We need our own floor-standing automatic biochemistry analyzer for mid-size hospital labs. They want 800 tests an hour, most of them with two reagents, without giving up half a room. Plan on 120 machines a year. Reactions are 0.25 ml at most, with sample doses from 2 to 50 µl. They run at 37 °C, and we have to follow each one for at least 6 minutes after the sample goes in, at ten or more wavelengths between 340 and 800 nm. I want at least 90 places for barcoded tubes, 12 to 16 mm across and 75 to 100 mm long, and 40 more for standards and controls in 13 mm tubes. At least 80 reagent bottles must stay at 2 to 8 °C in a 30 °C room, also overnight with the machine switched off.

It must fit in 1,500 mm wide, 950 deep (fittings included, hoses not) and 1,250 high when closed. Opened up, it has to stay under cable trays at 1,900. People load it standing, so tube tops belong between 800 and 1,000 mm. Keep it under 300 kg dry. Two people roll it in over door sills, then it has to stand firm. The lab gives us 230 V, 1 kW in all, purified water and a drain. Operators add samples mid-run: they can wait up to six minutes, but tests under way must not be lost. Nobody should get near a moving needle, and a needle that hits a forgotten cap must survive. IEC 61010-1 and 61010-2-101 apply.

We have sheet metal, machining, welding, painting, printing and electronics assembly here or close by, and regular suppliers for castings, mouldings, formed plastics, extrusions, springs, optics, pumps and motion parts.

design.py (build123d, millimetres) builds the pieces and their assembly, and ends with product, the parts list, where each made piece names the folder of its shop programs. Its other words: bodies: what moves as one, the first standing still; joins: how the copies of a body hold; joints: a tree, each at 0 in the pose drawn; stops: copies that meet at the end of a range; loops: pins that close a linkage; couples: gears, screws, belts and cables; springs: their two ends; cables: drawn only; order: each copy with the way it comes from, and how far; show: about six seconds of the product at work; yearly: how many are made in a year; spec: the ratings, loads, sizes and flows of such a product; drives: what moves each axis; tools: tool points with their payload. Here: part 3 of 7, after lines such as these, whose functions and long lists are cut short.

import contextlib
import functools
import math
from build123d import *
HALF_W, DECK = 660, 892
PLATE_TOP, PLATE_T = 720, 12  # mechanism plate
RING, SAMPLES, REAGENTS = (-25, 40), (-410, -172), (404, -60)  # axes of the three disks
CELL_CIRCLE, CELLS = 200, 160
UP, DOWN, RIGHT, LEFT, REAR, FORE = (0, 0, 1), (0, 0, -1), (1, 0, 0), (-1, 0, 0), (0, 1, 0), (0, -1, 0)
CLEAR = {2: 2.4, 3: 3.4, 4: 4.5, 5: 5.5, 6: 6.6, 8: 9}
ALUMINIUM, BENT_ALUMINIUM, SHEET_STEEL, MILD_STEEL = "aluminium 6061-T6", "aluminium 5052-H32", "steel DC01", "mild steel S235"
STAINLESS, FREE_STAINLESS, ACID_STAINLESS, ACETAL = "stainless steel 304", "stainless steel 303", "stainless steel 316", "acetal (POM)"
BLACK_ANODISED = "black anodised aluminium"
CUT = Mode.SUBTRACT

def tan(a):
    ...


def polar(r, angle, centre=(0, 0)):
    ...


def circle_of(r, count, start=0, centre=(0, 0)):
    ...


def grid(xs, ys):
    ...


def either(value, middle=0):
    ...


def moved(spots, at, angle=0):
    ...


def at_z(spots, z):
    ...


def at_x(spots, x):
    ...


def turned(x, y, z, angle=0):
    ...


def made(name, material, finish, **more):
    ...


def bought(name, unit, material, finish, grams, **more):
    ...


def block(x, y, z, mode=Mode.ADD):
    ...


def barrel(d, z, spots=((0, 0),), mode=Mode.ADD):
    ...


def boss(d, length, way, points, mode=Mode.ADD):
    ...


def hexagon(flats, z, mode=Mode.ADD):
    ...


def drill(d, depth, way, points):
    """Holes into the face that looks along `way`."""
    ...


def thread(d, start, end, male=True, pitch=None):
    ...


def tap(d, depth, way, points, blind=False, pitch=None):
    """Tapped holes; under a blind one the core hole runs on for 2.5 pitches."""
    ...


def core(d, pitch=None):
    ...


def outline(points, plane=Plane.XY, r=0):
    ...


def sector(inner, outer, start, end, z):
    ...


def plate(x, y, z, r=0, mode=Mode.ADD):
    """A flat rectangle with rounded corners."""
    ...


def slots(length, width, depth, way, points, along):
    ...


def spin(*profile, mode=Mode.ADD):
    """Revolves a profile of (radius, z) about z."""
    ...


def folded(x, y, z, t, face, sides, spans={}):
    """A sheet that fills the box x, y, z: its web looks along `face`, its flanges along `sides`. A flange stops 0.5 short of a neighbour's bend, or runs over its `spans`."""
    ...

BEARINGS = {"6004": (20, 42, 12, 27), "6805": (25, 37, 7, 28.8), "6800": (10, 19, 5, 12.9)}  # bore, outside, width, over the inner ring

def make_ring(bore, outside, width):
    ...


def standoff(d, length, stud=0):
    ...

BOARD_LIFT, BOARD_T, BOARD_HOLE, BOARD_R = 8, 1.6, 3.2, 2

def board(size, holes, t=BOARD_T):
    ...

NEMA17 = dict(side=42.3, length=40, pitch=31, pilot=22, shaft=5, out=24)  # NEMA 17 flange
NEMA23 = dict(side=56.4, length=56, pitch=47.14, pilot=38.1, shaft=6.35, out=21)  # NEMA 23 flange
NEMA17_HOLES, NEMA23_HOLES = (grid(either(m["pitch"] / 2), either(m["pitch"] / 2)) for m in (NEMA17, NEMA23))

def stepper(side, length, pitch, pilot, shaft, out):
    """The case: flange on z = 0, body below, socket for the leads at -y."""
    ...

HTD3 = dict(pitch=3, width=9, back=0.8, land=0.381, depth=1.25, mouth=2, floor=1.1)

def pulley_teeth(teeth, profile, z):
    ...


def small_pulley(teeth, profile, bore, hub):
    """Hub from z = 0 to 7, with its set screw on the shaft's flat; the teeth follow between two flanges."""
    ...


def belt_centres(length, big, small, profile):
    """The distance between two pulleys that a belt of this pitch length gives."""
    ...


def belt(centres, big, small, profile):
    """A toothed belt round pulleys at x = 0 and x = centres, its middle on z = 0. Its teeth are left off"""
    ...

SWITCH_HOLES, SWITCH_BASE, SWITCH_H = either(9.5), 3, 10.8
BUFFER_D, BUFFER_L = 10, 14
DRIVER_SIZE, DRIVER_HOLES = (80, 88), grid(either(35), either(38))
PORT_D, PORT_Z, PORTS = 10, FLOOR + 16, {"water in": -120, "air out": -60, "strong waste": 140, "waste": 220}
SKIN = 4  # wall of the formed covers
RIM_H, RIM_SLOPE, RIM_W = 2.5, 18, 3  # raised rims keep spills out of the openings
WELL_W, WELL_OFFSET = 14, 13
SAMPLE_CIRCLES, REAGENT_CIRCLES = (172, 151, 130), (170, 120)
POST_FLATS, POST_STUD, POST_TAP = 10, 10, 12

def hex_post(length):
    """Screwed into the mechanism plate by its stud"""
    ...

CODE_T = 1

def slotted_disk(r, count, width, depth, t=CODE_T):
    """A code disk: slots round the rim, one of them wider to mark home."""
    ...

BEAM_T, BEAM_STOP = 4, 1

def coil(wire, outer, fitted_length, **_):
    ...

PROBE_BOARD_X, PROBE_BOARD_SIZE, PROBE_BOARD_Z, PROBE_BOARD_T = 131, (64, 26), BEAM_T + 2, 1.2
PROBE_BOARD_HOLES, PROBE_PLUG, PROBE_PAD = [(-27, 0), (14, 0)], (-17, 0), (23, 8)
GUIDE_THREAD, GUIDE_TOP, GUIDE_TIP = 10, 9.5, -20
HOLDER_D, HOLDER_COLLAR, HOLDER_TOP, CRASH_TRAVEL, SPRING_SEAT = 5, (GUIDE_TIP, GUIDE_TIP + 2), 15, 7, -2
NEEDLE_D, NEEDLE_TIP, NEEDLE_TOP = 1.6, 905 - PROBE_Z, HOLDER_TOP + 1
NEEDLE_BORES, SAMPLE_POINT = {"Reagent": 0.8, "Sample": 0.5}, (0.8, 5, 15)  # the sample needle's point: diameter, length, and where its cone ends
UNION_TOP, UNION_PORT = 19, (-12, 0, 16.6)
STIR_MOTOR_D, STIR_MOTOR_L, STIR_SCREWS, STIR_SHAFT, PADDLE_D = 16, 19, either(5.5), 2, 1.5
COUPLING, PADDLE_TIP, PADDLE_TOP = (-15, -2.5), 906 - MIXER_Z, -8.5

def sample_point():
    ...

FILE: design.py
@made("Sample needle", ACID_STAINLESS, "stainless steel")
def make_sample_needle():
    """Its point carries 0.13 microlitres at most."""
    bore = NEEDLE_BORES["Sample"] / 2
    with BuildPart() as needle:
        spin((bore, NEEDLE_TIP), *sample_point(), (NEEDLE_D / 2, NEEDLE_TOP), (bore, NEEDLE_TOP))
    return needle.part


@bought("Needle union", "swivel elbow union, M4 female with a PTFE ferrule for 1.6 tube, to a compression nut for 2 mm tube, 10 bar", "stainless steel 316", "stainless steel", 3)
def make_needle_union():
    """Screwed onto the holder, it clamps the crash flag and seals on the needle's end."""
    low, (x, _, z) = GUIDE_TOP + FLAG_T, UNION_PORT
    with BuildPart() as union:
        hexagon(7, (low, UNION_TOP))
        boss(4.6, -x, RIGHT, [UNION_PORT])
        tap(4, HOLDER_TOP + 0.5 - low, DOWN, [(0, 0, low)])
        drill(NEEDLE_D + 0.02, z + 0.6 - low, DOWN, [(0, 0, low)])
        drill(1, -x, LEFT, [UNION_PORT])
        drill(2.1, 6, LEFT, [UNION_PORT])
    return union.part


CRASH_SPRING = dict(wire=0.45, outer=7, active_coils=8, free_length=23, fitted_length=SPRING_SEAT - HOLDER_COLLAR[1], ends="closed")  # 1.1 N at rest, 2.2 N at the stop
FLAG_T = 1


@made("Crash spring", STAINLESS, "stainless steel")
def make_crash_spring():
    return coil(**CRASH_SPRING)


@made("Crash flag", STAINLESS, "stainless steel")
def make_crash_flag():
    return make_ring(4.1, 25, FLAG_T)


@made("Probe board", "FR4", "green plastic")
def make_probe_board():
    return board(PROBE_BOARD_SIZE, PROBE_BOARD_HOLES, PROBE_BOARD_T)


STIR_MOTOR = "coreless DC motor 16 x 19, 12 V, 3000 rpm, 2 mN m, shaft 2"


@bought("Stir motor", STIR_MOTOR, "steel", "nickel", 16)
def make_stir_motor():
    with BuildPart() as motor:
        barrel(STIR_MOTOR_D, (0, STIR_MOTOR_L))
        barrel(5.95, (-1, 0))
        drill(STIR_SHAFT + 0.05, STIR_MOTOR_L - 2, DOWN, [(0, 0, -1)])
        tap(2, 3, DOWN, [(x, 0, 0) for x in STIR_SCREWS])
    return motor.part


@bought("Stir motor rotor", STIR_MOTOR, "steel", "ground steel", 0.7)
def make_stir_motor_rotor():
    with BuildPart() as rotor:
        barrel(STIR_SHAFT, (PADDLE_TOP - BEAM_T, STIR_MOTOR_L - 3.2))
    return rotor.part


COUPLING_SET_Z, COUPLING_BORES = (COUPLING[0] + 3, COUPLING[1] - 3), (PADDLE_D + 0.05, STIR_SHAFT)


@made("Paddle coupling", FREE_STAINLESS, "stainless steel")
def make_paddle_coupling():
    with BuildPart() as coupling:
        barrel(7, COUPLING)
        barrel(COUPLING_BORES[0], COUPLING, mode=CUT)
        barrel(COUPLING_BORES[1], (PADDLE_TOP, COUPLING[1]), mode=CUT)
        tap(2, 3, RIGHT, [(3.5, 0, z) for z in COUPLING_SET_Z])
    return coupling.part


PADDLE_FLAT = 12


@made("Paddle", ACID_STAINLESS, "#2f4f46 paint")  # the coat is PTFE
def make_paddle():
    d, root = PADDLE_D, PADDLE_TIP + PADDLE_FLAT
    with BuildPart() as paddle:
        block(either(0.2 * d), either(0.98 * d), (PADDLE_TIP, root))
        with BuildSketch(Plane.XY.offset(root)):
            Rectangle(0.4 * d, 1.96 * d)
        with BuildSketch(Plane.XY.offset(root + 1.2 * d)):
            Circle(d / 2)
        loft()
        barrel(d, (root + 1.2 * d, PADDLE_TOP))
    return paddle.part


# ================================================================ disk drive, the same for all three disks (z = 0 on the mechanism plate, the motor toward +y)
HOUSING_D, HOUSING_BORE, HOUSING_TOP, HOUSING_FLANGE = 52, 36, 60, (84, 8)
HOUSING_SCREWS = circle_of(34, 4, 45)
TRAY_SEAT, ROTOR_SEAT = 866, 890
SPINDLE_D, SPINDLE_COLLAR, SPIGOT_D, SPINDLE_END, DISK_HUB_H, KEY_SEAT = 20, 25, 16, -42, 22, 3.5
DISK_TEETH, DISK_PINION_TEETH, DISK_BELT = 128, 16, 564
DISK_CENTRES = belt_centres(DISK_BELT, DISK_TEETH, DISK_PINION_TEETH, HTD3)
WHEEL_Z, DISK_BELT_Z, KEY_Z, KEY_SIZE = (-29, -PLATE_T), -23, -20.5, (14, 6)
CODE_R, CODE_SCREW = 78, (24, 0)
MOTOR_PLATE_Z, MOTOR_PLATE_T, MOTOR_POST_L = -42, 5, 25
MOTOR_POSTS, DISK_BOARD = grid(either(37), either(37, DISK_CENTRES)), (88, DISK_CENTRES)
ANGLE_FACE, ANGLE_SIZE = -CODE_R - 6, (25, 35, 3)  # the switch's seat on the -x side; foot, leg and wall
ANGLE_SCREWS = grid([ANGLE_FACE - 15], either(7))
DOWEL_AT, PILOT_D, DOWEL_D = (24, 0), 24, 4
DOWEL_FIT, DOWEL_SLOT = DOWEL_D + 0.02, 6  # a radial slot in the rotor: the pilot alone centres it, and the cells keep their place within 0.3
PRESS = 0.012  # interference of the lower bearing in the housing, and of the upper one on the spindle


@made("Spindle housing", ALUMINIUM, "aluminium")
def make_spindle_housing():
    _, outside, width, _ = BEARINGS["6004"]
    r, seat, (flange_d, flange_t), low, top = HOUSING_D / 2, outside / 2, HOUSING_FLANGE, -PLATE_T, HOUSING_TOP
    with BuildPart() as housing:
        spin((seat + 0.5, low), (r - 0.55, low), (r - 0.05, low + 0.5), (r - 0.05, 0), (flange_d / 2, 0), (flange_d / 2, flange_t), (r, flange_t), (r, top), (seat + 0.5, top),
             (seat, top - 0.5), (seat, top - width), (HOUSING_BORE / 2, top - width), (HOUSING_BORE / 2, low + width), (seat - PRESS / 2, low + width), (seat - PRESS / 2, low + 0.5))
        drill(CLEAR[5], flange_t, UP, at_z(HOUSING_SCREWS, flange_t))
    return housing.part


def spindle(seat):
    r, collar, spigot, top = SPINDLE_D / 2, SPINDLE_COLLAR / 2, SPIGOT_D / 2 - 0.015, seat - PLATE_TOP
    shoulder, relief = top - DISK_HUB_H, WHEEL_Z[0] - 0.5
    with BuildPart() as shaft:
        spin((0, SPINDLE_END), (r - 1, SPINDLE_END), (r, SPINDLE_END + 1), (r, relief - 2), (r - 0.8, relief - 2), (r - 0.8, relief), (r, relief),
             (r, HOUSING_TOP - 14), (r + PRESS / 2, HOUSING_TOP - 13), (r + PRESS / 2, HOUSING_TOP), (collar, HOUSING_TOP),
             (collar, shoulder), (spigot, shoulder), (spigot, top + 1.5), (spigot - 0.5, top + 2), (4, top + 2), (4, top + 5), (5, top + 5), (5, top + 17), (4, top + 18), (0, top + 18))
        thread(SPINDLE_D, (0, 0, SPINDLE_END), (0, 0, relief - 2), pitch=1)
        thread(10, (0, 0, top + 5), (0, 0, top + 18))
        slots(*KEY_SIZE, KEY_SEAT, RIGHT, [(r, 0, KEY_Z)], UP)  # DIN 6885 keyway
        drill(6, 1, RIGHT, [(SPIGOT_D / 2, 0, shoulder + 7)])  # seat of the hub's set screw
    return shaft.part


@made("Tray spindle", FREE_STAINLESS, "stainless steel")
def make_tray_spindle():
    return spindle(TRAY_SEAT)


@made("Rotor spindle", FREE_STAINLESS, "stainless steel")
def make_rotor_spindle():
    return spindle(ROTOR_SEAT)


SPACER_L, SPACER_BORE = HOUSING_TOP + PLATE_T - 2 * BEARINGS["6004"][2], SPINDLE_D + 0.5


@made("Spindle spacer", FREE_STAINLESS, "stainless steel")
def make_spindle_spacer():
    """Lies between the inner rings, as long as the housing's shoulders are apart: the nut's force passes through it and not through the balls."""
    with BuildPart() as spacer:
        barrel(SPINDLE_COLLAR, (0, SPACER_L))
        barrel(SPACER_BORE, (0, SPACER_L), mode=CUT)
    return spacer.part


@bought("Key", "parallel key DIN6885 A 6 x 6 x 14, steel C45", "steel C45", "ground steel", 3.6)
def make_key():
    with BuildPart() as key:
        with BuildSketch():
            SlotOverall(*KEY_SIZE)
        extrude(amount=KEY_SIZE[1])
    return key.part


@bought("Disk pulley", "timing pulley HTD 3M, 128 teeth, 9 mm belt, bore 20 with keyway", "aluminium 6061", "aluminium", 270)
def make_disk_pulley():
    low, high = WHEEL_Z
    with BuildPart() as pulley:
        pulley_teeth(DISK_TEETH, HTD3, (low, high - 5))
        barrel(106, (low + 5, high), mode=CUT)
        barrel(36, (low, high - 3))
        barrel(26.5, (low, high))
        barrel(SPINDLE_D, WHEEL_Z, mode=CUT)
        block((0, SPINDLE_D / 2 + 2.8), either(KEY_SIZE[1] / 2 + 0.01), WHEEL_Z, CUT)
        tap(3, 5, DOWN, [(*CODE_SCREW, low)])
    return pulley.part


@bought("Disk pinion", "timing pulley HTD 3M, 16 teeth, 9 mm belt, bore 6.35", "aluminium 6061", "aluminium", 8)
def make_disk_pinion():
    return small_pulley(DISK_PINION_TEETH, HTD3, NEMA23["shaft"], 18)


@bought("Disk belt", "timing belt HTD 3M, 9 wide, endless, 564 long, 188 teeth", "rubber", "black rubber", 9, flexible=True)
def make_disk_belt():
    return belt(DISK_CENTRES, DISK_TEETH, DISK_PINION_TEETH, HTD3)


@made("Disk code wheel", STAINLESS, "black steel")
def make_disk_code_wheel():
    with BuildPart() as wheel:
        slotted_disk(CODE_R, CELLS, 1.2, 5)
        drill(SPINDLE_D + 0.2, CODE_T, UP, [(0, 0, CODE_T)])
        drill(3.2, CODE_T, UP, [(*CODE_SCREW, CODE_T)])
    return wheel.part


@made("Motor plate", ALUMINIUM, "aluminium")
def make_motor_plate():
    t = MOTOR_PLATE_T
    with BuildPart() as carrier:
        plate((-46, DISK_BOARD[0] + 44), either(47, DISK_CENTRES), (0, t), 5)
        drill(NEMA23["pilot"] + 0.2, t, UP, [(0, DISK_CENTRES, t)])
        tap(4, t, UP, at_z(moved(NEMA23_HOLES, (0, DISK_CENTRES)), t))
        slots(8, 5, t, UP, at_z(MOTOR_POSTS, t), REAR)  # the plate slides to tighten the belt
        tap(3, t, UP, at_z(moved(DRIVER_HOLES, DISK_BOARD), t))
    return carrier.part


@bought("Motor standoff", "hexagon standoff M4 x 25, male and female", "brass", "nickel", 8)
def make_motor_standoff():
    return standoff(4, MOTOR_POST_L, 8)


@made("Switch angle", "aluminium 6063-T6", "aluminium")
def make_switch_angle():
    """The corner lies on the y axis; the foot runs along -x under the mechanism plate, the leg hangs down."""
    foot, leg, t = ANGLE_SIZE
    with BuildPart() as angle:
        extrude(outline([(0, 0), (-foot, 0), (-foot, -t), (-t, -t), (-t, -leg), (0, -leg)], Plane.XZ), amount=13, both=True)
        drill(CLEAR[4], t, UP, at_z(moved(ANGLE_SCREWS, (-ANGLE_FACE, 0)), 0))
        tap(3, t, RIGHT, [(0, 0, WHEEL_Z[0] - 0.5 + PLATE_T + s) for s in SWITCH_HOLES])
    return angle.part


@made("Disk hub", ALUMINIUM, "aluminium")
def make_disk_hub():
    """z = 0 is the seat of the tray."""
    bore, pilot, low = SPIGOT_D / 2, PILOT_D / 2 - 0.015, -DISK_HUB_H
    with BuildPart() as hub:
        spin((bore + 0.5, low), (17, low), (17, -8), (32, -8), (32, 0), (pilot, 0), (pilot, 2), (pilot - 0.5, 2.5), (bore, 2.5), (bore, low + 0.5))
        tap(5, 9.5, RIGHT, [(17, 0, low + 7)])
        drill(DOWEL_D, 8, UP, [(*DOWEL_AT, 0)])
    return hub.part


@functools.cache
def make_dowel(d, length):
    with BuildPart() as pin:
        barrel(d, (0, length))
        chamfer(pin.edges().filter_by(GeomType.CIRCLE), 0.4)
    return pin.part


@bought("Disk knob", "knurled nut M10, 38 across, 15 high, PA with brass bush", "PA6 and brass", "black plastic", 22)
def make_disk_knob():
    with BuildPart() as knob:
        spin((0, 0), (19, 0), (19, 2), (13, 4), (13, 6), (18, 7), (18, 14), (17, 15), (0, 15))
        barrel(4, (6, 15), circle_of(19, 12), CUT)
        tap(10, 15, DOWN, [(0, 0, 0)])
    return knob.part


# ================================================================ tubs and trays (z = 0 on the mechanism plate)
TUB_R, TUB_T, TUB_FLOOR, TUB_TOP, TUB_FLANGE, TUB_BEND = 187, 1, 66, 167, 196, 6
TUB_POSTS, TUB_DRAIN = circle_of(150, 4, 45), polar(105, -55)
COLD_TOP = TUB_TOP - 4  # the copper has no flange, and ends inside its foam
TUB_WINDOW, TUB_WINDOW_Z, READER_RISE = (66, 12), 117, 11  # an upright slit for the reader's line; at the samples both stand higher, and see 17 to 89 above a tube's foot
TUB_TURN = {SAMPLES: -35, REAGENTS: -80}  # where each tub's window looks
PIPE_D, PIPE_WALL, STANDPIPE_D, STANDPIPE_BORE = 8, 1.5, 36, 30
FOAM_T, JACKET_SEAM, JACKET_GAP, JACKET_Z = 10, 90, 0.05, (TUB_FLOOR - 16, DECK - SKIN + RIM_H + 1 - PLATE_TOP)  # the deck's rim presses on the jacket: the cabinet's air meets no cold metal
COIL_D, COIL_WALL, COIL_R, COIL_BEND, COIL_GAP, COIL_LEAD, COIL_END, COIL_TURN = 6, 1, 120, 12, 24, 10, -40, 80
LEG_SLEEVE, DRAIN_SLEEVE, FOAM_GRIP = 32, 26, 0.96  # foam is cut 4 % under what it grips
READER_FACE = 242  # 63 from the nearest labels, where the line is 70 long
READER_POSTS = grid([READER_FACE + 12], either(31))
TRAY_T, TRAY_R, TRAY_HUB_R, TRAY_HEIGHTS = 3, 183, 70, {"Reagent": 65, "Sample": 70}  # a tube of 100 stays 6 under the lid
TRAY_POSTS = circle_of(58, 4, 45)
BOTTLES, BOTTLE_RINGS, BOTTLE_WEB = 45, ((136, 179.5), (84, 132)), 3
BOTTLE_STARTS = (0, 180 / BOTTLES)  # the reader sees the inner bottles through the gaps between the outer ones
TUBE_RINGS, SAMPLE_TUBE, TUBE_FOOT = tuple(zip(SAMPLE_CIRCLES, (55, 55, 50))), (13, 100), 1.6  # a tube's foot lies so deep in its seat
RACKS, RACK_T, RACK_INNER, RACK_PLAY, RACK_SCREWS, TUBE_SEAT = 5, 2.5, 104, 0.2, [polar(111, a) for a in either(20)], 8
RACK_MIDDLE = 180 / RACKS - 180 / TUBE_RINGS[0][1]  # a rack's x axis runs through its middle place in the outer ring
# Four spring fingers grip each tube from 12 across: up to 16 in the two rings that are read, up to 13 in the third. They leave the label's middle free from foot to mouth.
FINGER_ANGLES, FINGER_W, FINGER_T, FINGER_GRIP, FINGER_Z, FINGER_ROOTS = (40, 140, 220, 320), 3.4, 2, 12, (42, 45), (16.4, 16.4, 14)
FINGER_DRAFT, RACK_HOLE, RACK_GAP = 0.6, 13.6, 0.06
TUBE_SPOTS = [spot for k, (r, count) in enumerate(TUBE_RINGS) for spot in circle_of(r, count, k % 2 * 180 / count)]  # the reader sees the second ring between the tubes of the first; the third, for standards and controls, is entered by place


def tub_profile(inset, cold=False):
    """Floor, wall and flange, from the axis outward; inset 0 is the outside."""
    r, floor, top = TUB_R - inset, TUB_FLOOR + inset, TUB_TOP - TUB_T + inset
    low, high = TUB_BEND - inset, TUB_BEND / 2 + inset
    bowl = [Line((STANDPIPE_D / 2, floor), (r - low, floor)), RadiusArc((r - low, floor), (r, floor + low), -low), Line((r, floor + low), (r, COLD_TOP if cold else top - high))]
    return bowl if cold else bowl + [RadiusArc((r, top - high), (r + high, top), high), Line((r + high, top), (TUB_FLANGE, top))]


def spun_tub(window_z, cold=False):
    with BuildPart() as tub:
        with BuildSketch(Plane.XZ):
            with BuildLine():
                outer, inner = tub_profile(0, cold), tub_profile(TUB_T, cold)
                Line(outer[0] @ 0, inner[0] @ 0)
                Line(outer[-1] @ 1, inner[-1] @ 1)
            make_face()
        revolve(axis=Axis.Z)
        drill(CLEAR[4], TUB_T, UP, at_z(TUB_POSTS, TUB_FLOOR + TUB_T))
        drill(PIPE_D + 0.1, TUB_T, UP, [(*TUB_DRAIN, TUB_FLOOR + TUB_T)])
        slots(*TUB_WINDOW, 5, RIGHT, [(TUB_R + 1, 0, window_z)], UP)
    return tub.part


@made("Cold tub", "copper", "tin")
def make_cold_tub():
    """Copper carries the cold from the coil up the wall."""
    return spun_tub(TUB_WINDOW_Z, cold=True)

@made("Sample tub", STAINLESS, "stainless steel")
def make_sample_tub():
    return spun_tub(TUB_WINDOW_Z + READER_RISE)


@made("Standpipe", STAINLESS, "stainless steel")
def make_standpipe():
    r, bore = STANDPIPE_D / 2 - 0.05, STANDPIPE_BORE / 2
    with BuildPart() as pipe:
        spin((bore, TUB_FLOOR - 1.5), (20, TUB_FLOOR - 1.5), (20, TUB_FLOOR), (r, TUB_FLOOR), (r, TUB_FLOOR + 30), (bore, TUB_FLOOR + 30))
    return pipe.part


@made("Tub drain", STAINLESS, "stainless steel")
def make_tub_drain():
    return make_ring(PIPE_D - 2 * PIPE_WALL, PIPE_D, TUB_FLOOR + TUB_T + 30)


@made("Tub post", FREE_STAINLESS, "stainless steel")
def make_tub_post():
    return hex_post(TUB_FLOOR)


@made("Cold post", ACETAL, "white plastic")
def make_cold_post():
    """Carries the cold tub, and leads no cold out of it."""
    return hex_post(TUB_FLOOR)


@made("Reader post", FREE_STAINLESS, "stainless steel")
def make_reader_post():
    return hex_post(TUB_FLOOR + READER_RISE)


def coil_legs():
    """The coil's ends leave its circle along the tangent before they turn down."""
    return [polar(COIL_LEAD + COIL_BEND, 180 + s * (COIL_GAP - 90), polar(COIL_R, 180 + s * COIL_GAP)) for s in (-1, 1)]


@made("Cooling coil", "copper", "copper")
def make_cooling_coil():
    """Glycol at 2 C runs through it day and night. With foam all round, the room in the tub stays near 7 C."""
    z, ends, legs = TUB_FLOOR - COIL_D / 2, [polar(COIL_R, 180 + s * COIL_GAP) for s in (-1, 1)], coil_legs()
    with BuildPart() as pipe:
        with BuildLine() as path:
            for end, leg in zip(ends, legs):
                FilletPolyline((*leg, COIL_END), (*leg, z), (*end, z), radius=COIL_BEND)
            ThreePointArc((*ends[0], z), (COIL_R, 0, z), (*ends[1], z))
        with BuildSketch(Plane((*legs[0], COIL_END))):
            Circle(COIL_D / 2)
            Circle(COIL_D / 2 - COIL_WALL, mode=CUT)
        sweep(path=Wire(path.edges()))
    return pipe.part


PANE_SIZE = (3, 24, 76)
PANE_ANGLE, PANE_Z = math.degrees(math.asin(PANE_SIZE[1] / 2 / TUB_R)), either(PANE_SIZE[2] / 2, TUB_WINDOW_Z)


@made("Foam jacket", "foam", "black rubber")
def make_foam_jacket():
    """Closed-cell, with its seam glued, and a window that the heated pane fills."""
    wall = lambda z, angle: outline(grid([TUB_R], z) + grid([TUB_R + FOAM_T], z[::-1]), Plane.XZ.rotated((0, 0, angle)))
    with BuildPart() as jacket:
        revolve(wall(JACKET_Z, JACKET_SEAM + JACKET_GAP), Axis.Z, 360 - 2 * JACKET_GAP)
        revolve(wall(PANE_Z, -PANE_ANGLE), Axis.Z, 2 * PANE_ANGLE, mode=CUT)
    return jacket.part


@bought("Leg sleeve", "closed-cell pipe insulation for 6 mm pipe, wall 13, 90 long", "foam", "black rubber", 4)
def make_leg_sleeve():
    return make_ring(FOAM_GRIP * COIL_D, LEG_SLEEVE, JACKET_Z[0] - COIL_END)


@bought("Drain sleeve", "closed-cell pipe insulation for 8 mm pipe, wall 9, 50 long", "foam", "black rubber", 1.5)
def make_drain_sleeve():
    return make_ring(FOAM_GRIP * PIPE_D, DRAIN_SLEEVE, JACKET_Z[0])


TUB_SENSOR, TUB_SENSOR_L = (0, -80), 12


@bought("Tub sensor", "NTC surface probe 10 k, 8 x 12, with leads", "brass", "nickel", 4)
def make_tub_sensor():
    with BuildPart() as probe:
        barrel(8, (0, TUB_SENSOR_L))
    return probe.part


@bought("Tub pane", "heated anti-mist pane 76 x 24 in a gasket, 24 V 1.5 W", "glass", "clear", 12)
def make_tub_pane():
    t, width, h = PANE_SIZE
    with BuildPart() as pane:
        block((TUB_R - 1, TUB_R + t), either(width / 2), either(h / 2, TUB_WINDOW_Z))
        barrel(2 * TUB_R, (TUB_FLOOR, TUB_TOP), mode=CUT)
    return pane.part


FOAM_HOLES = {round(FOAM_GRIP * HOUSING_D): [(0, 0)], POST_FLATS + 1: TUB_POSTS, round(FOAM_GRIP * PIPE_D, 1): [TUB_DRAIN, TUB_SENSOR], 26: moved(coil_legs(), (0, 0), COIL_TURN)}  # each is snug, or shut by a sleeve


@made("Foam floor", "foam", "black rubber")
def make_foam_floor():
    z = (JACKET_Z[0], JACKET_Z[0] + FOAM_T)
    with BuildPart() as floor:
        barrel(2 * TUB_R, z)
        for d, spots in FOAM_HOLES.items():
            barrel(d, z, spots, CUT)
    return floor.part


@bought("Barcode reader", "fixed-mount line barcode reader, 60 deg, reads from 40 to 200 mm, 5 V 1 W, serial", "PC", "black plastic", 45)
def make_barcode_reader():
    with BuildPart() as reader:
        plate((READER_FACE, READER_FACE + 24), either(38), (TUB_FLOOR, TUB_FLOOR + 3), 4)
        block((READER_FACE, READER_FACE + 24), either(22), (TUB_FLOOR, TUB_WINDOW_Z + 14))
        block((READER_FACE, READER_FACE + 1), either(6), either(11, TUB_WINDOW_Z), CUT)
        drill(CLEAR[4], 3, UP, at_z(READER_POSTS, TUB_FLOOR + 3))
    return reader.part


def tray_disk(middle, r=TRAY_R):
    barrel(2 * r, (0, TRAY_T))
    drill(middle, TRAY_T, UP, [(0, 0, TRAY_T)])
    drill(CLEAR[4], TRAY_T, UP, at_z(TRAY_POSTS, TRAY_T))


def wedge(inner, outer, play=0):
    """A bottle's place in plan, about the x axis."""
    half = lambda r: r * tan(180 / BOTTLES) - BOTTLE_WEB / 2 - play
    return outline([(inner + play, -half(inner)), (outer - play, -half(outer)), (outer - play, half(outer)), (inner + play, half(inner))], r=2)


@made("Reagent tray", BENT_ALUMINIUM, "aluminium")
def make_reagent_tray():
    with BuildPart() as tray:
        tray_disk(PILOT_D + 0.3)
        drill(DOWEL_D + 0.3, TRAY_T, UP, [(*DOWEL_AT, TRAY_T)])
        for ring, start in zip(BOTTLE_RINGS, BOTTLE_STARTS):
            window = extrude(wedge(*ring), amount=TRAY_T, dir=UP, mode=Mode.PRIVATE)
            with PolarLocations(0, BOTTLES, start):
                add(window, mode=CUT)
    return tray.part


@made("Sample tray", BENT_ALUMINIUM, "aluminium")
def make_sample_tray():
    """Hangs the tray's floor from the hub, inside the rings of tubes."""
    with BuildPart() as tray:
        tray_disk(PILOT_D + 0.3, TRAY_HUB_R)
        drill(DOWEL_D + 0.3, TRAY_T, UP, [(*DOWEL_AT, TRAY_T)])
    return tray.part


@made("Reagent tray floor", BENT_ALUMINIUM, "aluminium")
def make_reagent_tray_floor():
    with BuildPart() as floor:
        tray_disk(72)
    return floor.part


@made("Sample tray floor", BENT_ALUMINIUM, "aluminium")
def make_sample_tray_floor():
    """Each tube's foot is centred in a seat."""
    with BuildPart() as floor:
        tray_disk(72)
        drill(TUBE_SEAT, TRAY_T, UP, at_z(TUBE_SPOTS, TRAY_T))
        tap(4, TRAY_T, UP, at_z(all_racks(RACK_SCREWS), TRAY_T))
    return floor.part


def all_racks(spots):
    return [spot for k in range(RACKS) for spot in moved(spots, (0, 0), RACK_MIDDLE + 360 * k / RACKS)]


def four_blades(*profile):
    """A profile as (r, z) at each finger's angle, with a finger's width and draft."""
    with BuildPart() as blade:
        with BuildSketch(Plane.XY.offset(RACK_T)):
            Rectangle(2 * RACK_HOLE, FINGER_W)
        extrude(amount=FINGER_Z[1], taper=FINGER_DRAFT)
        extrude(outline(profile, Plane.XZ), amount=FINGER_W, both=True, mode=Mode.INTERSECT)
    with BuildPart() as blades, Locations(*[turned(0, 0, 0, angle) for angle in FINGER_ANGLES]):
        add(blade.part)
    return blades.part


def rack_window(root):
    """The opening in the rack's base through which the mould forms the inside of four fingers."""
    with BuildSketch() as window:
        Circle(RACK_HOLE / 2)
        for angle in FINGER_ANGLES[:2]:
            Rectangle(root, FINGER_W, rotation=angle)
    return window.sketch


def rack_places(k):
    r, count = TUBE_RINGS[k]
    return PolarLocations(r, count // RACKS, k % 2 * 180 / count - RACK_MIDDLE, 360 / RACKS)


@made("Sample rack", ACETAL, "black plastic")
def make_sample_rack():
    """A fifth of the three rings. The fingers lean in and hold each tube upright, with 0.55 N each on one of 16; the chamfers at their tips meet its round foot."""
    edges = [TRAY_R, *[(a + b) / 2 for a, b in zip(SAMPLE_CIRCLES, SAMPLE_CIRCLES[1:])], RACK_INNER]
    (touch, top), grip, back = FINGER_Z, FINGER_GRIP / 2, FINGER_GRIP / 2 + FINGER_T
    fingers = [four_blades((root / 2, RACK_T), (root / 2 + FINGER_T, RACK_T), (back, touch), (back, top), (back - 1, top), (grip, touch)) for root in FINGER_ROOTS]
    windows, starts = [rack_window(root) for root in FINGER_ROOTS], [(k % 2 - 1) * 180 / count - RACK_MIDDLE for k, (_, count) in enumerate(TUBE_RINGS)]
    with BuildPart() as rack:
        with BuildSketch() as plan:
            for k, start in enumerate(starts):
                add(sector(edges[k + 1] + RACK_PLAY, edges[k] - RACK_PLAY, start + RACK_GAP, start + 360 / RACKS - RACK_GAP, 0))
            add(sector(edges[-1] + RACK_PLAY, edges[0] - RACK_PLAY, max(starts) + RACK_GAP, min(starts) + 360 / RACKS - RACK_GAP, 0))
            for k, window in enumerate(windows):
                with rack_places(k):
                    add(window, mode=CUT)
        extrude(plan.sketch, amount=RACK_T)
        for k, four in enumerate(fingers):
            with rack_places(k):
                add(four)
        drill(CLEAR[4] - 0.2, RACK_T, UP, at_z(RACK_SCREWS, RACK_T))
    return rack.part


@bought("Reagent tray standoff", "hexagon standoff M4 x 65, female", "aluminium", "aluminium", 7)
def make_reagent_tray_standoff():
    return standoff(4, TRAY_HEIGHTS["Reagent"])


@bought("Sample tray standoff", "hexagon standoff M4 x 70, female", "aluminium", "aluminium", 7.5)
def make_sample_tray_standoff():
    return standoff(4, TRAY_HEIGHTS["Sample"])


def reagent_bottle(ring, mouth, neck):
    with BuildPart() as bottle:
        extrude(wedge(*ring, 0.3), amount=74, dir=UP)
        barrel(neck, (74, 83), [(mouth, 0)])
        extrude(Pos(0, 0, 1) * wedge(*ring, 1.2), amount=72, dir=UP, mode=CUT)
        barrel(neck - 2.4, (72, 83), [(mouth, 0)], CUT)
    return bottle.part


@bought("Outer bottle", "reagent bottle, wedge, 50 ml", "HDPE", "white plastic", 10, prop=True)
def make_outer_bottle():
    return reagent_bottle(BOTTLE_RINGS[0], REAGENT_CIRCLES[0], 14)


@bought("Inner bottle", "reagent bottle, wedge, 30 ml", "HDPE", "white plastic", 9, prop=True)
def make_inner_bottle():
    return reagent_bottle(BOTTLE_RINGS[1], REAGENT_CIRCLES[1], 11)


@bought("Sample tube", "blood tube 13 x 100", "PET", "clear", 4.5, prop=True)
def make_sample_tube():
    """It tapers to its round foot, which is drawn as a cone"""
    r, length, foot = SAMPLE_TUBE[0] / 2, SAMPLE_TUBE[1], TUBE_SEAT / 2 - TUBE_FOOT
    with BuildPart() as tube:
        spin((0, 0), (foot, 0), (r - 0.8, r - 0.8 - foot), (r, length), (r - 1, length), (r - 1.8, 3.7), (2, 1), (0, 1))
    return tube.part


# ================================================================ reaction ring (about its own axis, at the product's heights)
ROTOR_R, ROTOR_T, SEGMENTS, SEGMENT_T = 194, 4, 8, 2
SEGMENT_TOP, CELL_FLOOR, CELL_W, CELL_WALL, CELL_DRAFT, BEAM_Z = ROTOR_SEAT + ROTOR_T + SEGMENT_T, 865, 5, 0.8, 0.6, 869
CELL_NARROW, CELL_LEAD_IN, CELL_RIM = 0.6, 0.4, 1.5  # a cell is narrower along the ring; its mouth's chamfer, and the flange beyond it
CELL_PITCH = 360 / CELLS
SEGMENT_MIDDLE = (CELLS / SEGMENTS - 1) * CELL_PITCH / 2
SEGMENT_ANGLES = [SEGMENT_MIDDLE + 360 * k / SEGMENTS for k in range(SEGMENTS)]
THUMB_SCREWS, SEGMENT_PEGS = [polar(180, a) for a in either(13)], [polar(187, a) for a in either(19)]
BATH_R, BATH_Z, BATH_WALL, BATH_FLOOR, BATH_FLANGE = (183, 217), (846, 886), 5, 6, 163
BATH_POSTS, BATH_PROBE = circle_of(171, 4, 20), polar(CELL_CIRCLE, -135)
BATH_PORTS = {name: polar(CELL_CIRCLE, a) for name, a in (("bath feed", -20), ("bath return", 130), ("bath top-up", 120))}
OVERFLOW_AT, OVERFLOW_D, OVERFLOW_WALL, OVERFLOW_Z = polar(208.7, 140), 6, 0.5, (BATH_Z[0] - 14, 879)  # its rim sets the water's level
BATH_DRAIN, LEVEL_ANGLE, LEVEL_Z = polar(CELL_CIRCLE, 110), 160, 875  # a valve empties the bath each day; the level switch ends the filling, and frees heater and lamp
WINDOW_D = 10


def all_segments(spots):
    return [spot for angle in SEGMENT_ANGLES for spot in moved(spots, (0, 0), angle)]


@made("Rotor", ALUMINIUM, BLACK_ANODISED)
def make_rotor():
    with BuildPart() as rotor:
        barrel(2 * ROTOR_R, (0, ROTOR_T))
        drill(PILOT_D, ROTOR_T, UP, [(0, 0, ROTOR_T)])
        slots(DOWEL_SLOT, DOWEL_FIT, ROTOR_T, UP, [(*DOWEL_AT, ROTOR_T)], RIGHT)
        drill(3.1, ROTOR_T, UP, at_z(all_segments(SEGMENT_PEGS), ROTOR_T))
        tap(4, ROTOR_T, UP, at_z(all_segments(THUMB_SCREWS), ROTOR_T))
    return rotor.part


@made("Cuvette segment", "PS", "clear")
def make_cuvette_segment():
    """Twenty thin cells of optical polystyrene, clear from 340 nm, hang from a flange with water all round each; z = 0 lies on the rotor. The light path is 5 at the beam.
    A filling of 0.3 ml follows the bath with a time constant of 26 s: it is back within 0.3 K of it 80 s after the second reagent, and its rate is read from then on."""
    count, under = CELLS // SEGMENTS, SEGMENT_TOP - SEGMENT_T
    ends, depth = either(count * CELL_PITCH / 2 - 0.04), under - CELL_FLOOR + CELL_WALL
    mouth, neck = [CELL_W + 2 * (z - BEAM_Z) * tan(CELL_DRAFT) for z in (SEGMENT_TOP, under)]

    def cells(size, z):
        with BuildSketch(Plane.XY.offset(z)) as squares, PolarLocations(CELL_CIRCLE, count, -SEGMENT_MIDDLE, count * CELL_PITCH):
            Rectangle(size, size - CELL_NARROW)
        return squares.sketch

    with BuildPart() as segment:
        extrude(sector(172, CELL_CIRCLE + mouth / 2 + CELL_RIM, *ends, 0), amount=SEGMENT_T, dir=UP)
        extrude(cells(neck + 2 * CELL_WALL, 0), amount=-depth, taper=CELL_DRAFT)
        extrude(cells(mouth, SEGMENT_T), amount=CELL_FLOOR - SEGMENT_TOP, taper=CELL_DRAFT, mode=CUT)
        extrude(cells(mouth + 2 * CELL_LEAD_IN, SEGMENT_T), amount=-2 * CELL_LEAD_IN, taper=45, mode=CUT)
        barrel(2.9, (-2.5, 0), SEGMENT_PEGS)
        drill(CLEAR[4], SEGMENT_T, UP, at_z(THUMB_SCREWS, SEGMENT_T))
    return segment.part


@bought("Thumb screw", "knurled thumb screw M4 x 6, head 10 x 8", FREE_STAINLESS, "stainless steel", 4.5)
def make_thumb_screw():
    with BuildPart() as thumb:
        spin((0, -6), (2, -6), (2, 0), (4, 0), (4, 2), (5, 2), (5, 7.5), (4.5, 8), (0, 8))
        thread(4, (0, 0, 0), (0, 0, -6))
    return thumb.part


@made("Bath", "acrylic", "black plastic")
def make_bath():
    """The water jacket in which the cells run at 37 C; z = 0 is its underside."""
    (inner, outer), h, floor = BATH_R, BATH_Z[1] - BATH_Z[0], BATH_FLOOR
    with BuildPart() as bath:
        spin((BATH_FLANGE, 0), (outer, 0), (outer, h), (outer - BATH_WALL, h), (outer - BATH_WALL, floor), (inner + BATH_WALL, floor), (inner + BATH_WALL, h), (inner, h), (inner, floor), (BATH_FLANGE, floor))
        drill(CLEAR[4], floor, UP, at_z(BATH_POSTS, floor))
        drill(PORT_D + 0.2, floor, UP, at_z(BATH_PORTS.values(), floor))
        drill(5.2, floor, UP, [(*BATH_PROBE, floor)])
        drill(OVERFLOW_D + 0.1, floor, UP, [(*OVERFLOW_AT, floor)])
        tap(5, floor, DOWN, [(*BATH_DRAIN, 0)])
        tap(PORT_D, BATH_WALL + 0.1, (*polar(1, LEVEL_ANGLE), 0), [(*polar(outer, LEVEL_ANGLE), LEVEL_Z - BATH_Z[0])], pitch=1)
        drill(WINDOW_D, outer - inner + 2, FORE, [(0, -outer, BEAM_Z - BATH_Z[0])])
    return bath.part


@made("Bath post", FREE_STAINLESS, "stainless steel")
def make_bath_post():
    return hex_post(BATH_Z[0] - PLATE_TOP)


@bought("Bath window", "quartz window 10 x 4", "glass", "clear", 0.7)
def make_bath_window():
    with BuildPart() as pane:
        barrel(WINDOW_D - 0.1, (0, 4))
    return pane.part


@made("Overflow pipe", STAINLESS, "stainless steel")
def make_overflow_pipe():
    return make_ring(OVERFLOW_D - 2 * OVERFLOW_WALL, OVERFLOW_D, OVERFLOW_Z[1] - OVERFLOW_Z[0])


LARGE_BARB_L, LARGE_STUB = 20, 11


@bought("Large barb", "hose barb fitting M10x1, hose 6 mm, with sealing ring", "stainless steel 316", "stainless steel", 12)
def make_large_barb():
    with BuildPart() as barb:
        barrel(6.8, (0, LARGE_BARB_L))
        barrel(PORT_D, (-LARGE_STUB, 0))
        hexagon(14, (0, 4))
        barrel(4.5, (-LARGE_STUB, LARGE_BARB_L), mode=CUT)
        thread(PORT_D, (0, 0, 0), (0, 0, -LARGE_STUB), pitch=1)
    return barb.part


@bought("Thermistor", "NTC thermistor probe 10 k, M5, with sealing ring and leads", "stainless steel 316", "stainless steel", 3)
def make_thermistor():
    with BuildPart() as probe:
        spin((0, -14), (1.5, -14), (1.5, -10), (2.5, -10), (2.5, 0), (2.5, 10), (0, 10))
        hexagon(8, (0, 4))
        thread(5, (0, 0, 0), (0, 0, -10))
    return probe.part


LEVEL_SWITCH_L = 16


@bought("Level switch", "optical level switch M10x1, 5 V, signal when dry or wet, with sealing ring", "polysulfone", "#b98a3a plastic", 5)
def make_level_switch():
    r = PORT_D / 2
    with BuildPart() as switch:
        spin((0, -11), (3, -8), (r, -8), (r, LEVEL_SWITCH_L), (0, LEVEL_SWITCH_L))
        hexagon(14, (0, 5))
        thread(PORT_D, (0, 0, 0), (0, 0, -8), pitch=1)
    return switch.part


OPTICS_H, BEAM_UP = 36, BEAM_Z - BATH_Z[0]
LAMP_Y, LAMP_HALF, LAMP_POSTS, LAMP_WATER = (-160, -110), 24, grid(either(17), [-148]), (-124, 8)
LAMP_SET, LAMP_HOSE, LAMP_CUTOUT = (0, -118), (-76, LAMP_WATER[0]), (0, -136)
CUTOUT_HOLES, CUTOUT_FLANGE = grid(either(12), [0]), 0.8
METER_X, METER_Y, METER_WALL, METER_FLOOR, METER_LID_T = (-30, 90), (-370, -220), 6, 4, 2
METER_POSTS, METER_CABLE = [(-12, -240), (72, -322), (-12, -322)], (45, -312)
METER_LID_SCREWS = grid((METER_X[0] + 4.5, METER_X[1] - 4.5), (METER_Y[0] + 4.5, METER_Y[1] - 4.5))
GRATING_AT, GRATING_TURN = (0, -356), 7  # the zero order falls on the left wall, 340 to 800 nm on the diodes
METER_BOARD, METER_BOARD_SIZE, METER_BOARD_HOLES, METER_PLUG = (42, -264), (76, 64), grid(either(33), either(27)), (14, -27)
DIODES_AT, DIODES_SIZE = (1, 21), (72, 4, 14)  # on the board


@made("Lamp house", ALUMINIUM, BLACK_ANODISED)
def make_lamp_house():
    front, back = LAMP_Y
    with BuildPart() as house:
        block(either(LAMP_HALF), LAMP_Y, (0, OPTICS_H))
        drill(16, 34, REAR, [(0, back, BEAM_UP)])
        drill(WINDOW_D, back - front, REAR, [(0, back, BEAM_UP)])
        drill(CLEAR[4], OPTICS_H, UP, at_z(LAMP_POSTS, OPTICS_H))
        tap(4, OPTICS_H - BEAM_UP - 7.5, UP, [(*LAMP_SET, OPTICS_H)])
        tap(3, 5, DOWN, at_z(moved(CUTOUT_HOLES, LAMP_CUTOUT), 0), blind=True)
        for way in (LEFT, RIGHT):  # the bath's water cools the lamp
            tap(PORT_D, LARGE_STUB + 2, way, [(way[0] * LAMP_HALF, *LAMP_WATER)], pitch=1)
        drill(core(PORT_D, 1), 2 * LAMP_HALF, RIGHT, [(LAMP_HALF, *LAMP_WATER)])
    return house.part


@bought("Lamp", "halogen lamp 12 V 20 W in a prefocused holder 16", "glass and brass", "nickel", 18)
def make_lamp():
    with BuildPart() as lamp:
        spin((0, -32), (3, -31), (4.5, -28), (4.5, -16), (7.95, -16), (7.95, 0), (10, 0), (10, 3), (5, 3), (5, 10), (0, 10))
    return lamp.part


def lens(focus):
    """Plano-convex, index 1.46."""
    r, sphere = WINDOW_D / 2 - 0.05, 0.46 * focus
    with BuildPart() as glass:
        with BuildSketch(Plane.XZ):
            with BuildLine():
                rim = Polyline((0, 3), (0, 0), (r, 0), (r, 3 - sphere + math.sqrt(sphere ** 2 - r ** 2)))
                TangentArc(rim @ 0, rim @ 1, tangent=RIGHT)
            make_face()
        revolve(axis=Axis.Z)
    return glass.part


@bought("Lamp lens", "fused silica lens 10 x 3, f 16", "glass", "clear", 0.4)
def make_lamp_lens():
    return lens(16)


@bought("Field lens", "fused silica lens 10 x 3, f 40", "glass", "clear", 0.45)
def make_field_lens():
    return lens(40)


@bought("Slit", "optical slit 0.3 x 2 in a mount 10 x 1.5", STAINLESS, "black steel", 0.9)
def make_slit():
    with BuildPart() as slit:
        barrel(WINDOW_D - 0.1, (0, 1.5))
        block(either(1), either(0.15), (0, 1.5), CUT)
    return slit.part


@made("Photometer body", ALUMINIUM, BLACK_ANODISED)
def make_photometer_body():
    (left, right), near = either((METER_X[1] - METER_X[0]) / 2 - METER_WALL, sum(METER_X) / 2), METER_Y[1] - METER_WALL
    far = lambda x: GRATING_AT[1] + (x - GRATING_AT[0]) * tan(GRATING_TURN)
    with BuildPart() as body:
        block(METER_X, METER_Y, (0, OPTICS_H))
        extrude(outline([(left, far(left)), (right, far(right)), (right, near), (left, near)], Plane.XY.offset(METER_FLOOR), 9), amount=OPTICS_H, dir=UP, mode=CUT)
        drill(WINDOW_D, METER_WALL, REAR, [(0, METER_Y[1], BEAM_UP)])
        drill(CLEAR[4], METER_FLOOR, UP, at_z(METER_POSTS, METER_FLOOR))
        drill(8, METER_FLOOR, UP, [(*METER_CABLE, METER_FLOOR)])
        tap(3, METER_FLOOR, UP, at_z(moved(METER_BOARD_HOLES, METER_BOARD), METER_FLOOR))
        tap(3, 7, UP, at_z(METER_LID_SCREWS, OPTICS_H), blind=True)
    return body.part


@bought("Grommet", "rubber grommet for an 8 hole in a 4 wall, bore 3.5", "rubber", "black rubber", 0.5)
def make_grommet():
    with BuildPart() as grommet:
        spin((1.9, -1.5), (4, -1.5), (4.5, 0), (4, 0), (4, METER_FLOOR), (5, METER_FLOOR), (5, METER_FLOOR + 1.5), (1.9, METER_FLOOR + 1.5))
    return grommet.part


@made("Photometer lid", BENT_ALUMINIUM, BLACK_ANODISED)
def make_photometer_lid():
    with BuildPart() as cover:
        plate(METER_X, METER_Y, (OPTICS_H, OPTICS_H + METER_LID_T), 2)
        drill(CLEAR[3], METER_LID_T, UP, at_z(METER_LID_SCREWS, OPTICS_H + METER_LID_T))
    return cover.part


@bought("Grating", "concave flat-field grating 26 x 30, 1000 lines a mm, 340 to 800 nm", "glass", "chrome", 15)
def make_grating():
    with BuildPart() as grating:
        block(either(13), (0, 8), (0, 30))
        with Locations((0, 126.2, BEAM_UP - METER_FLOOR)):
            Sphere(120, mode=CUT)
    return grating.part


@bought("Diode array", "silicon photodiode array, 12 cells for 340 to 800 nm, with order filter, 13 pins", "ceramic", "black plastic", 9)
def make_diode_array():
    length, depth, height = DIODES_SIZE
    with BuildPart() as array:
        block(either(length / 2), either(depth / 2), (0, height))
        block(either(length / 2 - 2), (-depth / 2, 0.5 - depth / 2), either(2.5, BEAM_UP - METER_FLOOR - BOARD_LIFT - BOARD_T), CUT)
    return array.part


@made("Photometer board", "FR4", "green plastic")
def make_photometer_board():
    return board(METER_BOARD_SIZE, METER_BOARD_HOLES)


# ---------------------------------------------------------------- rinse wells (the needle on the z axis, the drain toward +x)
WELL_Z, WELL_BASE, WELL_LIP, WELL_NIPPLE, DRAIN_END, PIPE_THREAD = (857, 902), 10, 6, 10, PLATE_TOP - PLATE_T - 20, (-PLATE_T - 6, 8)


@made("Rinse well", "resin", "white plastic")
def make_rinse_well():
    """1.6 ml a second come in under a baffle, rise round the needle at 40 mm a second, and spill over into the drain."""
    h = WELL_Z[1] - WELL_Z[0]
    with BuildPart() as well:
        with BuildSketch(), Locations((WELL_OFFSET / 2, 0)):
            SlotCenterToCenter(WELL_OFFSET, WELL_W)
        extrude(amount=h)
        slots(WELL_OFFSET + WELL_W - 3, WELL_W - 3, WELL_LIP, UP, [(WELL_OFFSET / 2, 0, h)], RIGHT)
        drill(7, h - WELL_BASE, UP, [(0, 0, h)])
        block(either(1.8), either(4), (WELL_BASE + 2, WELL_BASE + 3.5))
        drill(WELL_W - 3, h - WELL_BASE - 2, UP, [(WELL_OFFSET, 0, h)])
        drill(PIPE_D - 2 * PIPE_WALL, h, UP, [(WELL_OFFSET, 0, h)])
        drill(PIPE_D + 0.2, WELL_BASE, DOWN, [(WELL_OFFSET, 0, 0)])
        spin((0, 0), (2.2, 0), (2.2, -6), (2.5, -6), (2, -WELL_NIPPLE), (0, -WELL_NIPPLE))
        barrel(2.4, (-WELL_NIPPLE, WELL_BASE), mode=CUT)
    return well.part


@made("Well pipe", STAINLESS, "stainless steel")
def make_well_pipe():
    """Carries the well and drains it; z = 0 on the mechanism plate, in which two nuts clamp it."""
    r, bore, low = PIPE_D / 2, PIPE_D / 2 - PIPE_WALL, DRAIN_END - PLATE_TOP
    with BuildPart() as pipe:
        spin((bore, low), (r - 0.7, low), (r - 0.7, PIPE_THREAD[0] - 0.7), (r, PIPE_THREAD[0]), (r, WELL_Z[0] + WELL_BASE - PLATE_TOP), (bore, WELL_Z[0] + WELL_BASE - PLATE_TOP))
        thread(PIPE_D, (0, 0, PIPE_THREAD[0]), (0, 0, PIPE_THREAD[1]), pitch=1)
    return pipe.part


# ================================================================ linear drive, the same for syringes and wash head (z = 0 on the motor's flange, the screw on the z axis)
BRACKET_T, BRACKET_X, BRACKET_Y, BRACKET_H = 3, (-28.5, 38), (-34, 38), 116
BRACKET_FOOT_HOLES, BRACKET_BACK_HOLES = [(31, -24), (31, 24), (0, 31)], grid((-25, 29), (22, 58))
RAIL_X, RAIL_SPAN, RAIL_HOLES, RAIL_H, CARRIAGE_L = BRACKET_X[0] + BRACKET_T, (24, 99), (31.5, 51.5, 71.5, 91.5), 6.5, 29
CARRIAGE_X, CARRIAGE_HOLES = RAIL_X + 10, grid(either(7.5), either(5))
CARRIAGE_TRAVEL = RAIL_SPAN[0] + CARRIAGE_L / 2, RAIL_SPAN[1] - CARRIAGE_L / 2
LINEAR_SWITCH = 23.5, CARRIAGE_TRAVEL[1] + 6
SHELF_Z, ROD_X, NUT_SCREWS, NUT_T = (-18, -10), 20, grid(either(8), [0]), 3.5  # from the carriage's middle
STROKES = {"Syringe": 30, "Wash": CARRIAGE_TRAVEL[1] - CARRIAGE_TRAVEL[0]}
TOP_BUFFER, LOW_BUFFERS = (0, RAIL_SPAN[1] + BUFFER_D / 2), {kind: (15.5, CARRIAGE_TRAVEL[1] - stroke + SHELF_Z[0] - BUFFER_D / 2) for kind, stroke in STROKES.items()}
BRACKET_TAPS = grid([0], RAIL_HOLES) + grid(either(SWITCH_HOLES[1], LINEAR_SWITCH[0]), [LINEAR_SWITCH[1]]) + [TOP_BUFFER, *LOW_BUFFERS.values()]
LEADS, SOCKET_TURN = {"Syringe": 2, "Wash": 8}, {"Syringe": 0, "Wash": -90}
SCREW_MOTORS = {kind: f"lead screw stepper motor 17 x 40, Tr8 x {lead}, 100 long, 0.42 N m, 1.7 A" + ", with a sprung anti-backlash nut" * (kind == "Syringe") for kind, lead in LEADS.items()}
ROD_SEAT, ROD_SHANK, ROD_SET_Z = 8, (7.96, 7.5), sum(SHELF_Z) / 2  # the slider's reamed hole, the end of piston or post in it, and its set screw
FOOT_HOLE = 6.6  # the wash lift is set to the cuvettes within 1.3 each way, and clamped by large washers
RAIL = "profile rail and carriage miniature 9, standard, 75 long, 1.86 kN"
GLAND_THREAD, GLAND_FLATS, ROD_HOLE = 10, 17, 13  # a syringe head finds its piston before its gland is tightened


@made("Linear bracket", BENT_ALUMINIUM, "aluminium")
def make_linear_bracket():
    t = BRACKET_T
    with BuildPart() as bracket:
        folded(BRACKET_X, BRACKET_Y, (0, BRACKET_H), t, LEFT, (UP, DOWN))
        drill(NEMA17["pilot"] + 0.2, t, UP, [(0, 0, t)])
        drill(CLEAR[3], t, UP, at_z(NEMA17_HOLES, t))
        drill(FOOT_HOLE, t, UP, at_z(BRACKET_FOOT_HOLES, t))
        drill(ROD_HOLE, t, UP, [(ROD_X, 0, BRACKET_H)])
        drill(10, t, UP, [(ROD_X, 0, t)])  # a piston goes in through here
        drill(CLEAR[4], t, RIGHT, at_x(BRACKET_BACK_HOLES, RAIL_X))
        tap(3, t, RIGHT, at_x(BRACKET_TAPS, RAIL_X))
    return bracket.part


def lead_screw():
    with BuildPart() as spindle:
        barrel(8, (6 - NEMA17["length"], 100))
        chamfer(spindle.edges().group_by(Axis.Z)[-1], 0.8)
    return spindle.part


def lead_nut(below):
    with BuildPart() as flanged:
        spin((4.05, -NUT_T - below), (5.1, -NUT_T - below), (5.1, -NUT_T), (11, -NUT_T), (11, 0), (5.1, 0), (5.1, 10), (4.05, 10))
        drill(3.5, NUT_T, UP, at_z(circle_of(8, 4), 0))
    return flanged.part


@bought("Syringe motor", SCREW_MOTORS["Syringe"], "laminated steel", "black paint", 274)
def make_syringe_motor():
    return stepper(**{**NEMA17, "shaft": 8})


@bought("Syringe lead screw", SCREW_MOTORS["Syringe"], STAINLESS, "stainless steel", 50)
def make_syringe_lead_screw():
    return lead_screw()


@bought("Syringe lead nut", SCREW_MOTORS["Syringe"], "brass", "brass", 16)
def make_syringe_lead_nut():
    """Two halves, which a spring spreads against both flanks; they are drawn as one"""
    return lead_nut(14)


@bought("Wash motor", SCREW_MOTORS["Wash"], "laminated steel", "black paint", 274)
def make_wash_motor():
    return stepper(**{**NEMA17, "shaft": 8})


@bought("Wash lead screw", SCREW_MOTORS["Wash"], STAINLESS, "stainless steel", 50)
def make_wash_lead_screw():
    return lead_screw()


@bought("Wash lead nut", SCREW_MOTORS["Wash"], "brass", "brass", 13)
def make_wash_lead_nut():
    return lead_nut(1.5)


def rail_section(play):
    w, waist, h = 4.5 + play, 3.7 + play, RAIL_H + play
    half = [(RAIL_X - play, w), (RAIL_X + 3, w), (RAIL_X + 3.8, waist), (RAIL_X + 4.4, waist), (RAIL_X + 5.2, w), (RAIL_X + h, w)]
    return outline(half + [(x, -y) for x, y in half[::-1]])


@bought("Rail", RAIL, "bearing steel", "ground steel", 28)
def make_rail():
    with BuildPart() as rail:
        extrude(Pos(0, 0, RAIL_SPAN[0]) * rail_section(0), amount=RAIL_SPAN[1] - RAIL_SPAN[0], dir=UP)
        drill(3.5, RAIL_H, RIGHT, at_x(grid([0], RAIL_HOLES), RAIL_X + RAIL_H))
        drill(6, 3.5, RIGHT, at_x(grid([0], RAIL_HOLES), RAIL_X + RAIL_H))
    return rail.part


@bought("Carriage", RAIL, "bearing steel", "ground steel", 16)
def make_carriage():
    with BuildPart() as carriage:
        block((RAIL_X + 2, CARRIAGE_X), either(10), either(9.5))
        block((RAIL_X + 2, CARRIAGE_X - 0.4), either(9.7), either(CARRIAGE_L / 2))
        extrude(rail_section(0.05), amount=CARRIAGE_L, both=True, mode=CUT)
        tap(3, 3.2, RIGHT, at_x(CARRIAGE_HOLES, CARRIAGE_X))
    return carriage.part


SLIDER_BACK = 5.5


@made("Slider", ALUMINIUM, "aluminium")
def make_slider():
    """z = 0 is the carriage's middle. The fin breaks the home switch's beam."""
    back, fin, z = CARRIAGE_X, either(0.9, LINEAR_SWITCH[0]), (SHELF_Z[0], 9)
    with BuildPart() as slider:
        block((back + 2, back + SLIDER_BACK), (-12, fin[1]), z)
        block((back, back + 2), (-12, 12), z)
        block((back + 2, ROD_X + 8), (-12, fin[1]), SHELF_Z)
        block((back - 5.5, back + 2), fin, z)
        drill(CLEAR[3], SLIDER_BACK, RIGHT, at_x(CARRIAGE_HOLES, back + SLIDER_BACK))
        drill(10.4, 8, UP, [(0, 0, SHELF_Z[1])])
        tap(3, 8, DOWN, [(0, y, SHELF_Z[0]) for y, _ in NUT_SCREWS])
        drill(ROD_SEAT, 8, UP, [(ROD_X, 0, SHELF_Z[1])])
        tap(4, 4.6, RIGHT, [(ROD_X + 8, 0, ROD_SET_Z)])
    return slider.part


# ---------------------------------------------------------------- syringes: 375 microlitres of reagent; 94 of sample, where 2 microlitres are 64 full steps
PISTONS, PISTON_L, HEAD_D, HEAD_H, SEAL_Z = {"Reagent": 4, "Sample": 2}, 100, 35, 72, 24
SEAL_ROOM, PORT_FACE, BARB_L, BARB_STUB = (7, 3), HEAD_D / 2 - 1, 14, 10
GLAND_END, GLAND_GUIDE, GLAND_RELIEF = SEAL_Z - 0.2, 5, 5.5  # so short a guide lets the head lean by 1 degree
SYRINGE_BORE, SYRINGE_DEPTH, SYRINGE_INLET, SYRINGE_DRAWN = 5, 59.5, 32, 4


def piston(d):
    (shank, deep), r = ROD_SHANK, d / 2
    with BuildPart() as rod:
        spin((0, -deep), (shank / 2 - 0.5, -deep), (shank / 2, 0.5 - deep), (shank / 2, 0), (4.75, 0), (4.75, 3), (3, 3), (3, 30), (r, 30), (r, PISTON_L - 1), (r - 0.3, PISTON_L), (0, PISTON_L))
    return rod.part


@bought("Reagent piston", "zirconia piston 4 x 70 in a stainless holder, shank 8", "ceramic", "white plastic", 16)
def make_reagent_piston():
    return piston(PISTONS["Reagent"])


@bought("Sample piston", "zirconia piston 2 x 70 in a stainless holder, shank 8", "ceramic", "white plastic", 12)
def make_sample_piston():
    return piston(PISTONS["Sample"])


def piston_seal(d):
    """The gland clamps its heel and outer wall in the head, so that it can't shift; a spring in the groove keeps the lip on the piston."""
    r, lip, h = SEAL_ROOM[0] / 2, d / 2 - 0.02, SEAL_Z + SEAL_ROOM[1] - GLAND_END
    with BuildPart() as seal:
        spin((lip + 0.1, 0), (r, 0), (r, h), (r - 0.5, h), (r - 0.5, 1.4), (lip + 0.5, 1.4), (lip + 0.5, h - 0.4), (lip, h - 0.4), (lip, 1.4))
    return seal.part


@bought("Reagent piston seal", "spring-energised lip seal 4 x 7 x 3.2, UHMWPE", "UHMWPE", "white plastic", 0.1)
def make_reagent_piston_seal():
    return piston_seal(PISTONS["Reagent"])


@bought("Sample piston seal", "spring-energised lip seal 2 x 7 x 3.2, UHMWPE", "UHMWPE", "white plastic", 0.1)
def make_sample_piston_seal():
    return piston_seal(PISTONS["Sample"])


@made("Syringe head", "acrylic", "clear")
def make_syringe_head():
    """z = 0 stands on the bracket. Water comes in by the valve in its side and leaves at the top for the probe: no soft hose lies open to the piston."""
    with BuildPart() as head:
        barrel(HEAD_D, (0, HEAD_H))
        chamfer(head.edges().group_by(Axis.Z)[-1], 1)
        tap(GLAND_THREAD, SEAL_Z - 2.4, DOWN, [(0, 0, 0)], pitch=1)
        drill(core(GLAND_THREAD, 1), SEAL_Z, DOWN, [(0, 0, 0)])
        drill(SEAL_ROOM[0], SEAL_Z + SEAL_ROOM[1], DOWN, [(0, 0, 0)])  # the seal's room
        drill(SYRINGE_BORE, SYRINGE_DEPTH, DOWN, [(0, 0, 0)])
        drill(core(5), HEAD_H, DOWN, [(0, 0, 0)])
        tap(5, BARB_STUB + 1.2, UP, [(0, 0, HEAD_H)])
        drill(10, HEAD_D / 2 - PORT_FACE, RIGHT, [(HEAD_D / 2, 0, SYRINGE_INLET)])
        tap(5, BARB_STUB + 1.2, RIGHT, [(PORT_FACE, 0, SYRINGE_INLET)])
        drill(core(5), BARB_STUB + 2.6, RIGHT, [(PORT_FACE, 0, SYRINGE_INLET)])
        drill(2, HEAD_D / 2, RIGHT, [(HEAD_D / 2, 0, SYRINGE_INLET)])
    return head.part


def syringe_gland(d):
    """Clamps the head to the bracket and the seal in the head, and guides the piston next to the seal."""
    r, t = GLAND_THREAD / 2, BRACKET_T
    with BuildPart() as gland:
        spin((0, -t), (r - 0.8, -t), (r - 0.8, 2 - t), (r, 2 - t), (r, SEAL_Z - 4.2), (r - 0.7, SEAL_Z - 3.5), (r - 0.7, GLAND_END), (0, GLAND_END))
        hexagon(GLAND_FLATS, (-t - 4, -t))
        barrel(d + 0.1, (0, GLAND_END), mode=CUT)
        barrel(GLAND_RELIEF, (-t - 4, GLAND_END - GLAND_GUIDE), mode=CUT)
        thread(GLAND_THREAD, (0, 0, 2 - t), (0, 0, SEAL_Z - 3.5), pitch=1)
    return gland.part


@made("Reagent gland", ACETAL, "white plastic")
def make_reagent_gland():
    return syringe_gland(PISTONS["Reagent"])


@made("Sample gland", ACETAL, "white plastic")
def make_sample_gland():
    return syringe_gland(PISTONS["Sample"])


@bought("Barb", "hose barb fitting M5 x 5, hose 4 mm, with sealing ring", "stainless steel 316", "stainless steel", 2.5)
def make_barb():
    with BuildPart() as barb:
        spin((0, -VALVE_STUB), (2.5, -VALVE_STUB), (2.5, 0), (2, 0), (2, 8), (2.4, 8), (2, 11), (2.4, 11), (1.8, BARB_L), (0, BARB_L))
        hexagon(8, (0, 4))
        barrel(2.5, (-VALVE_STUB, BARB_L), mode=CUT)
        thread(5, (0, 0, 0), (0, 0, -VALVE_STUB))
    return barb.part

@bought("Tube fitting", "compression fitting M5 x 10 for 2 mm tube, with sealing ring", "stainless steel 316", "stainless steel", 5)
def make_tube_fitting():
    with BuildPart() as fitting:
        barrel(5, (-BARB_STUB, BARB_L))
        for z in ((0, 4), (7, BARB_L - 1)):
            hexagon(8, z)
        barrel(1, (-BARB_STUB, BARB_L), mode=CUT)
        drill(2.1, 8, UP, [(0, 0, BARB_L)])
        thread(5, (0, 0, 0), (0, 0, -BARB_STUB))
    return fitting.part
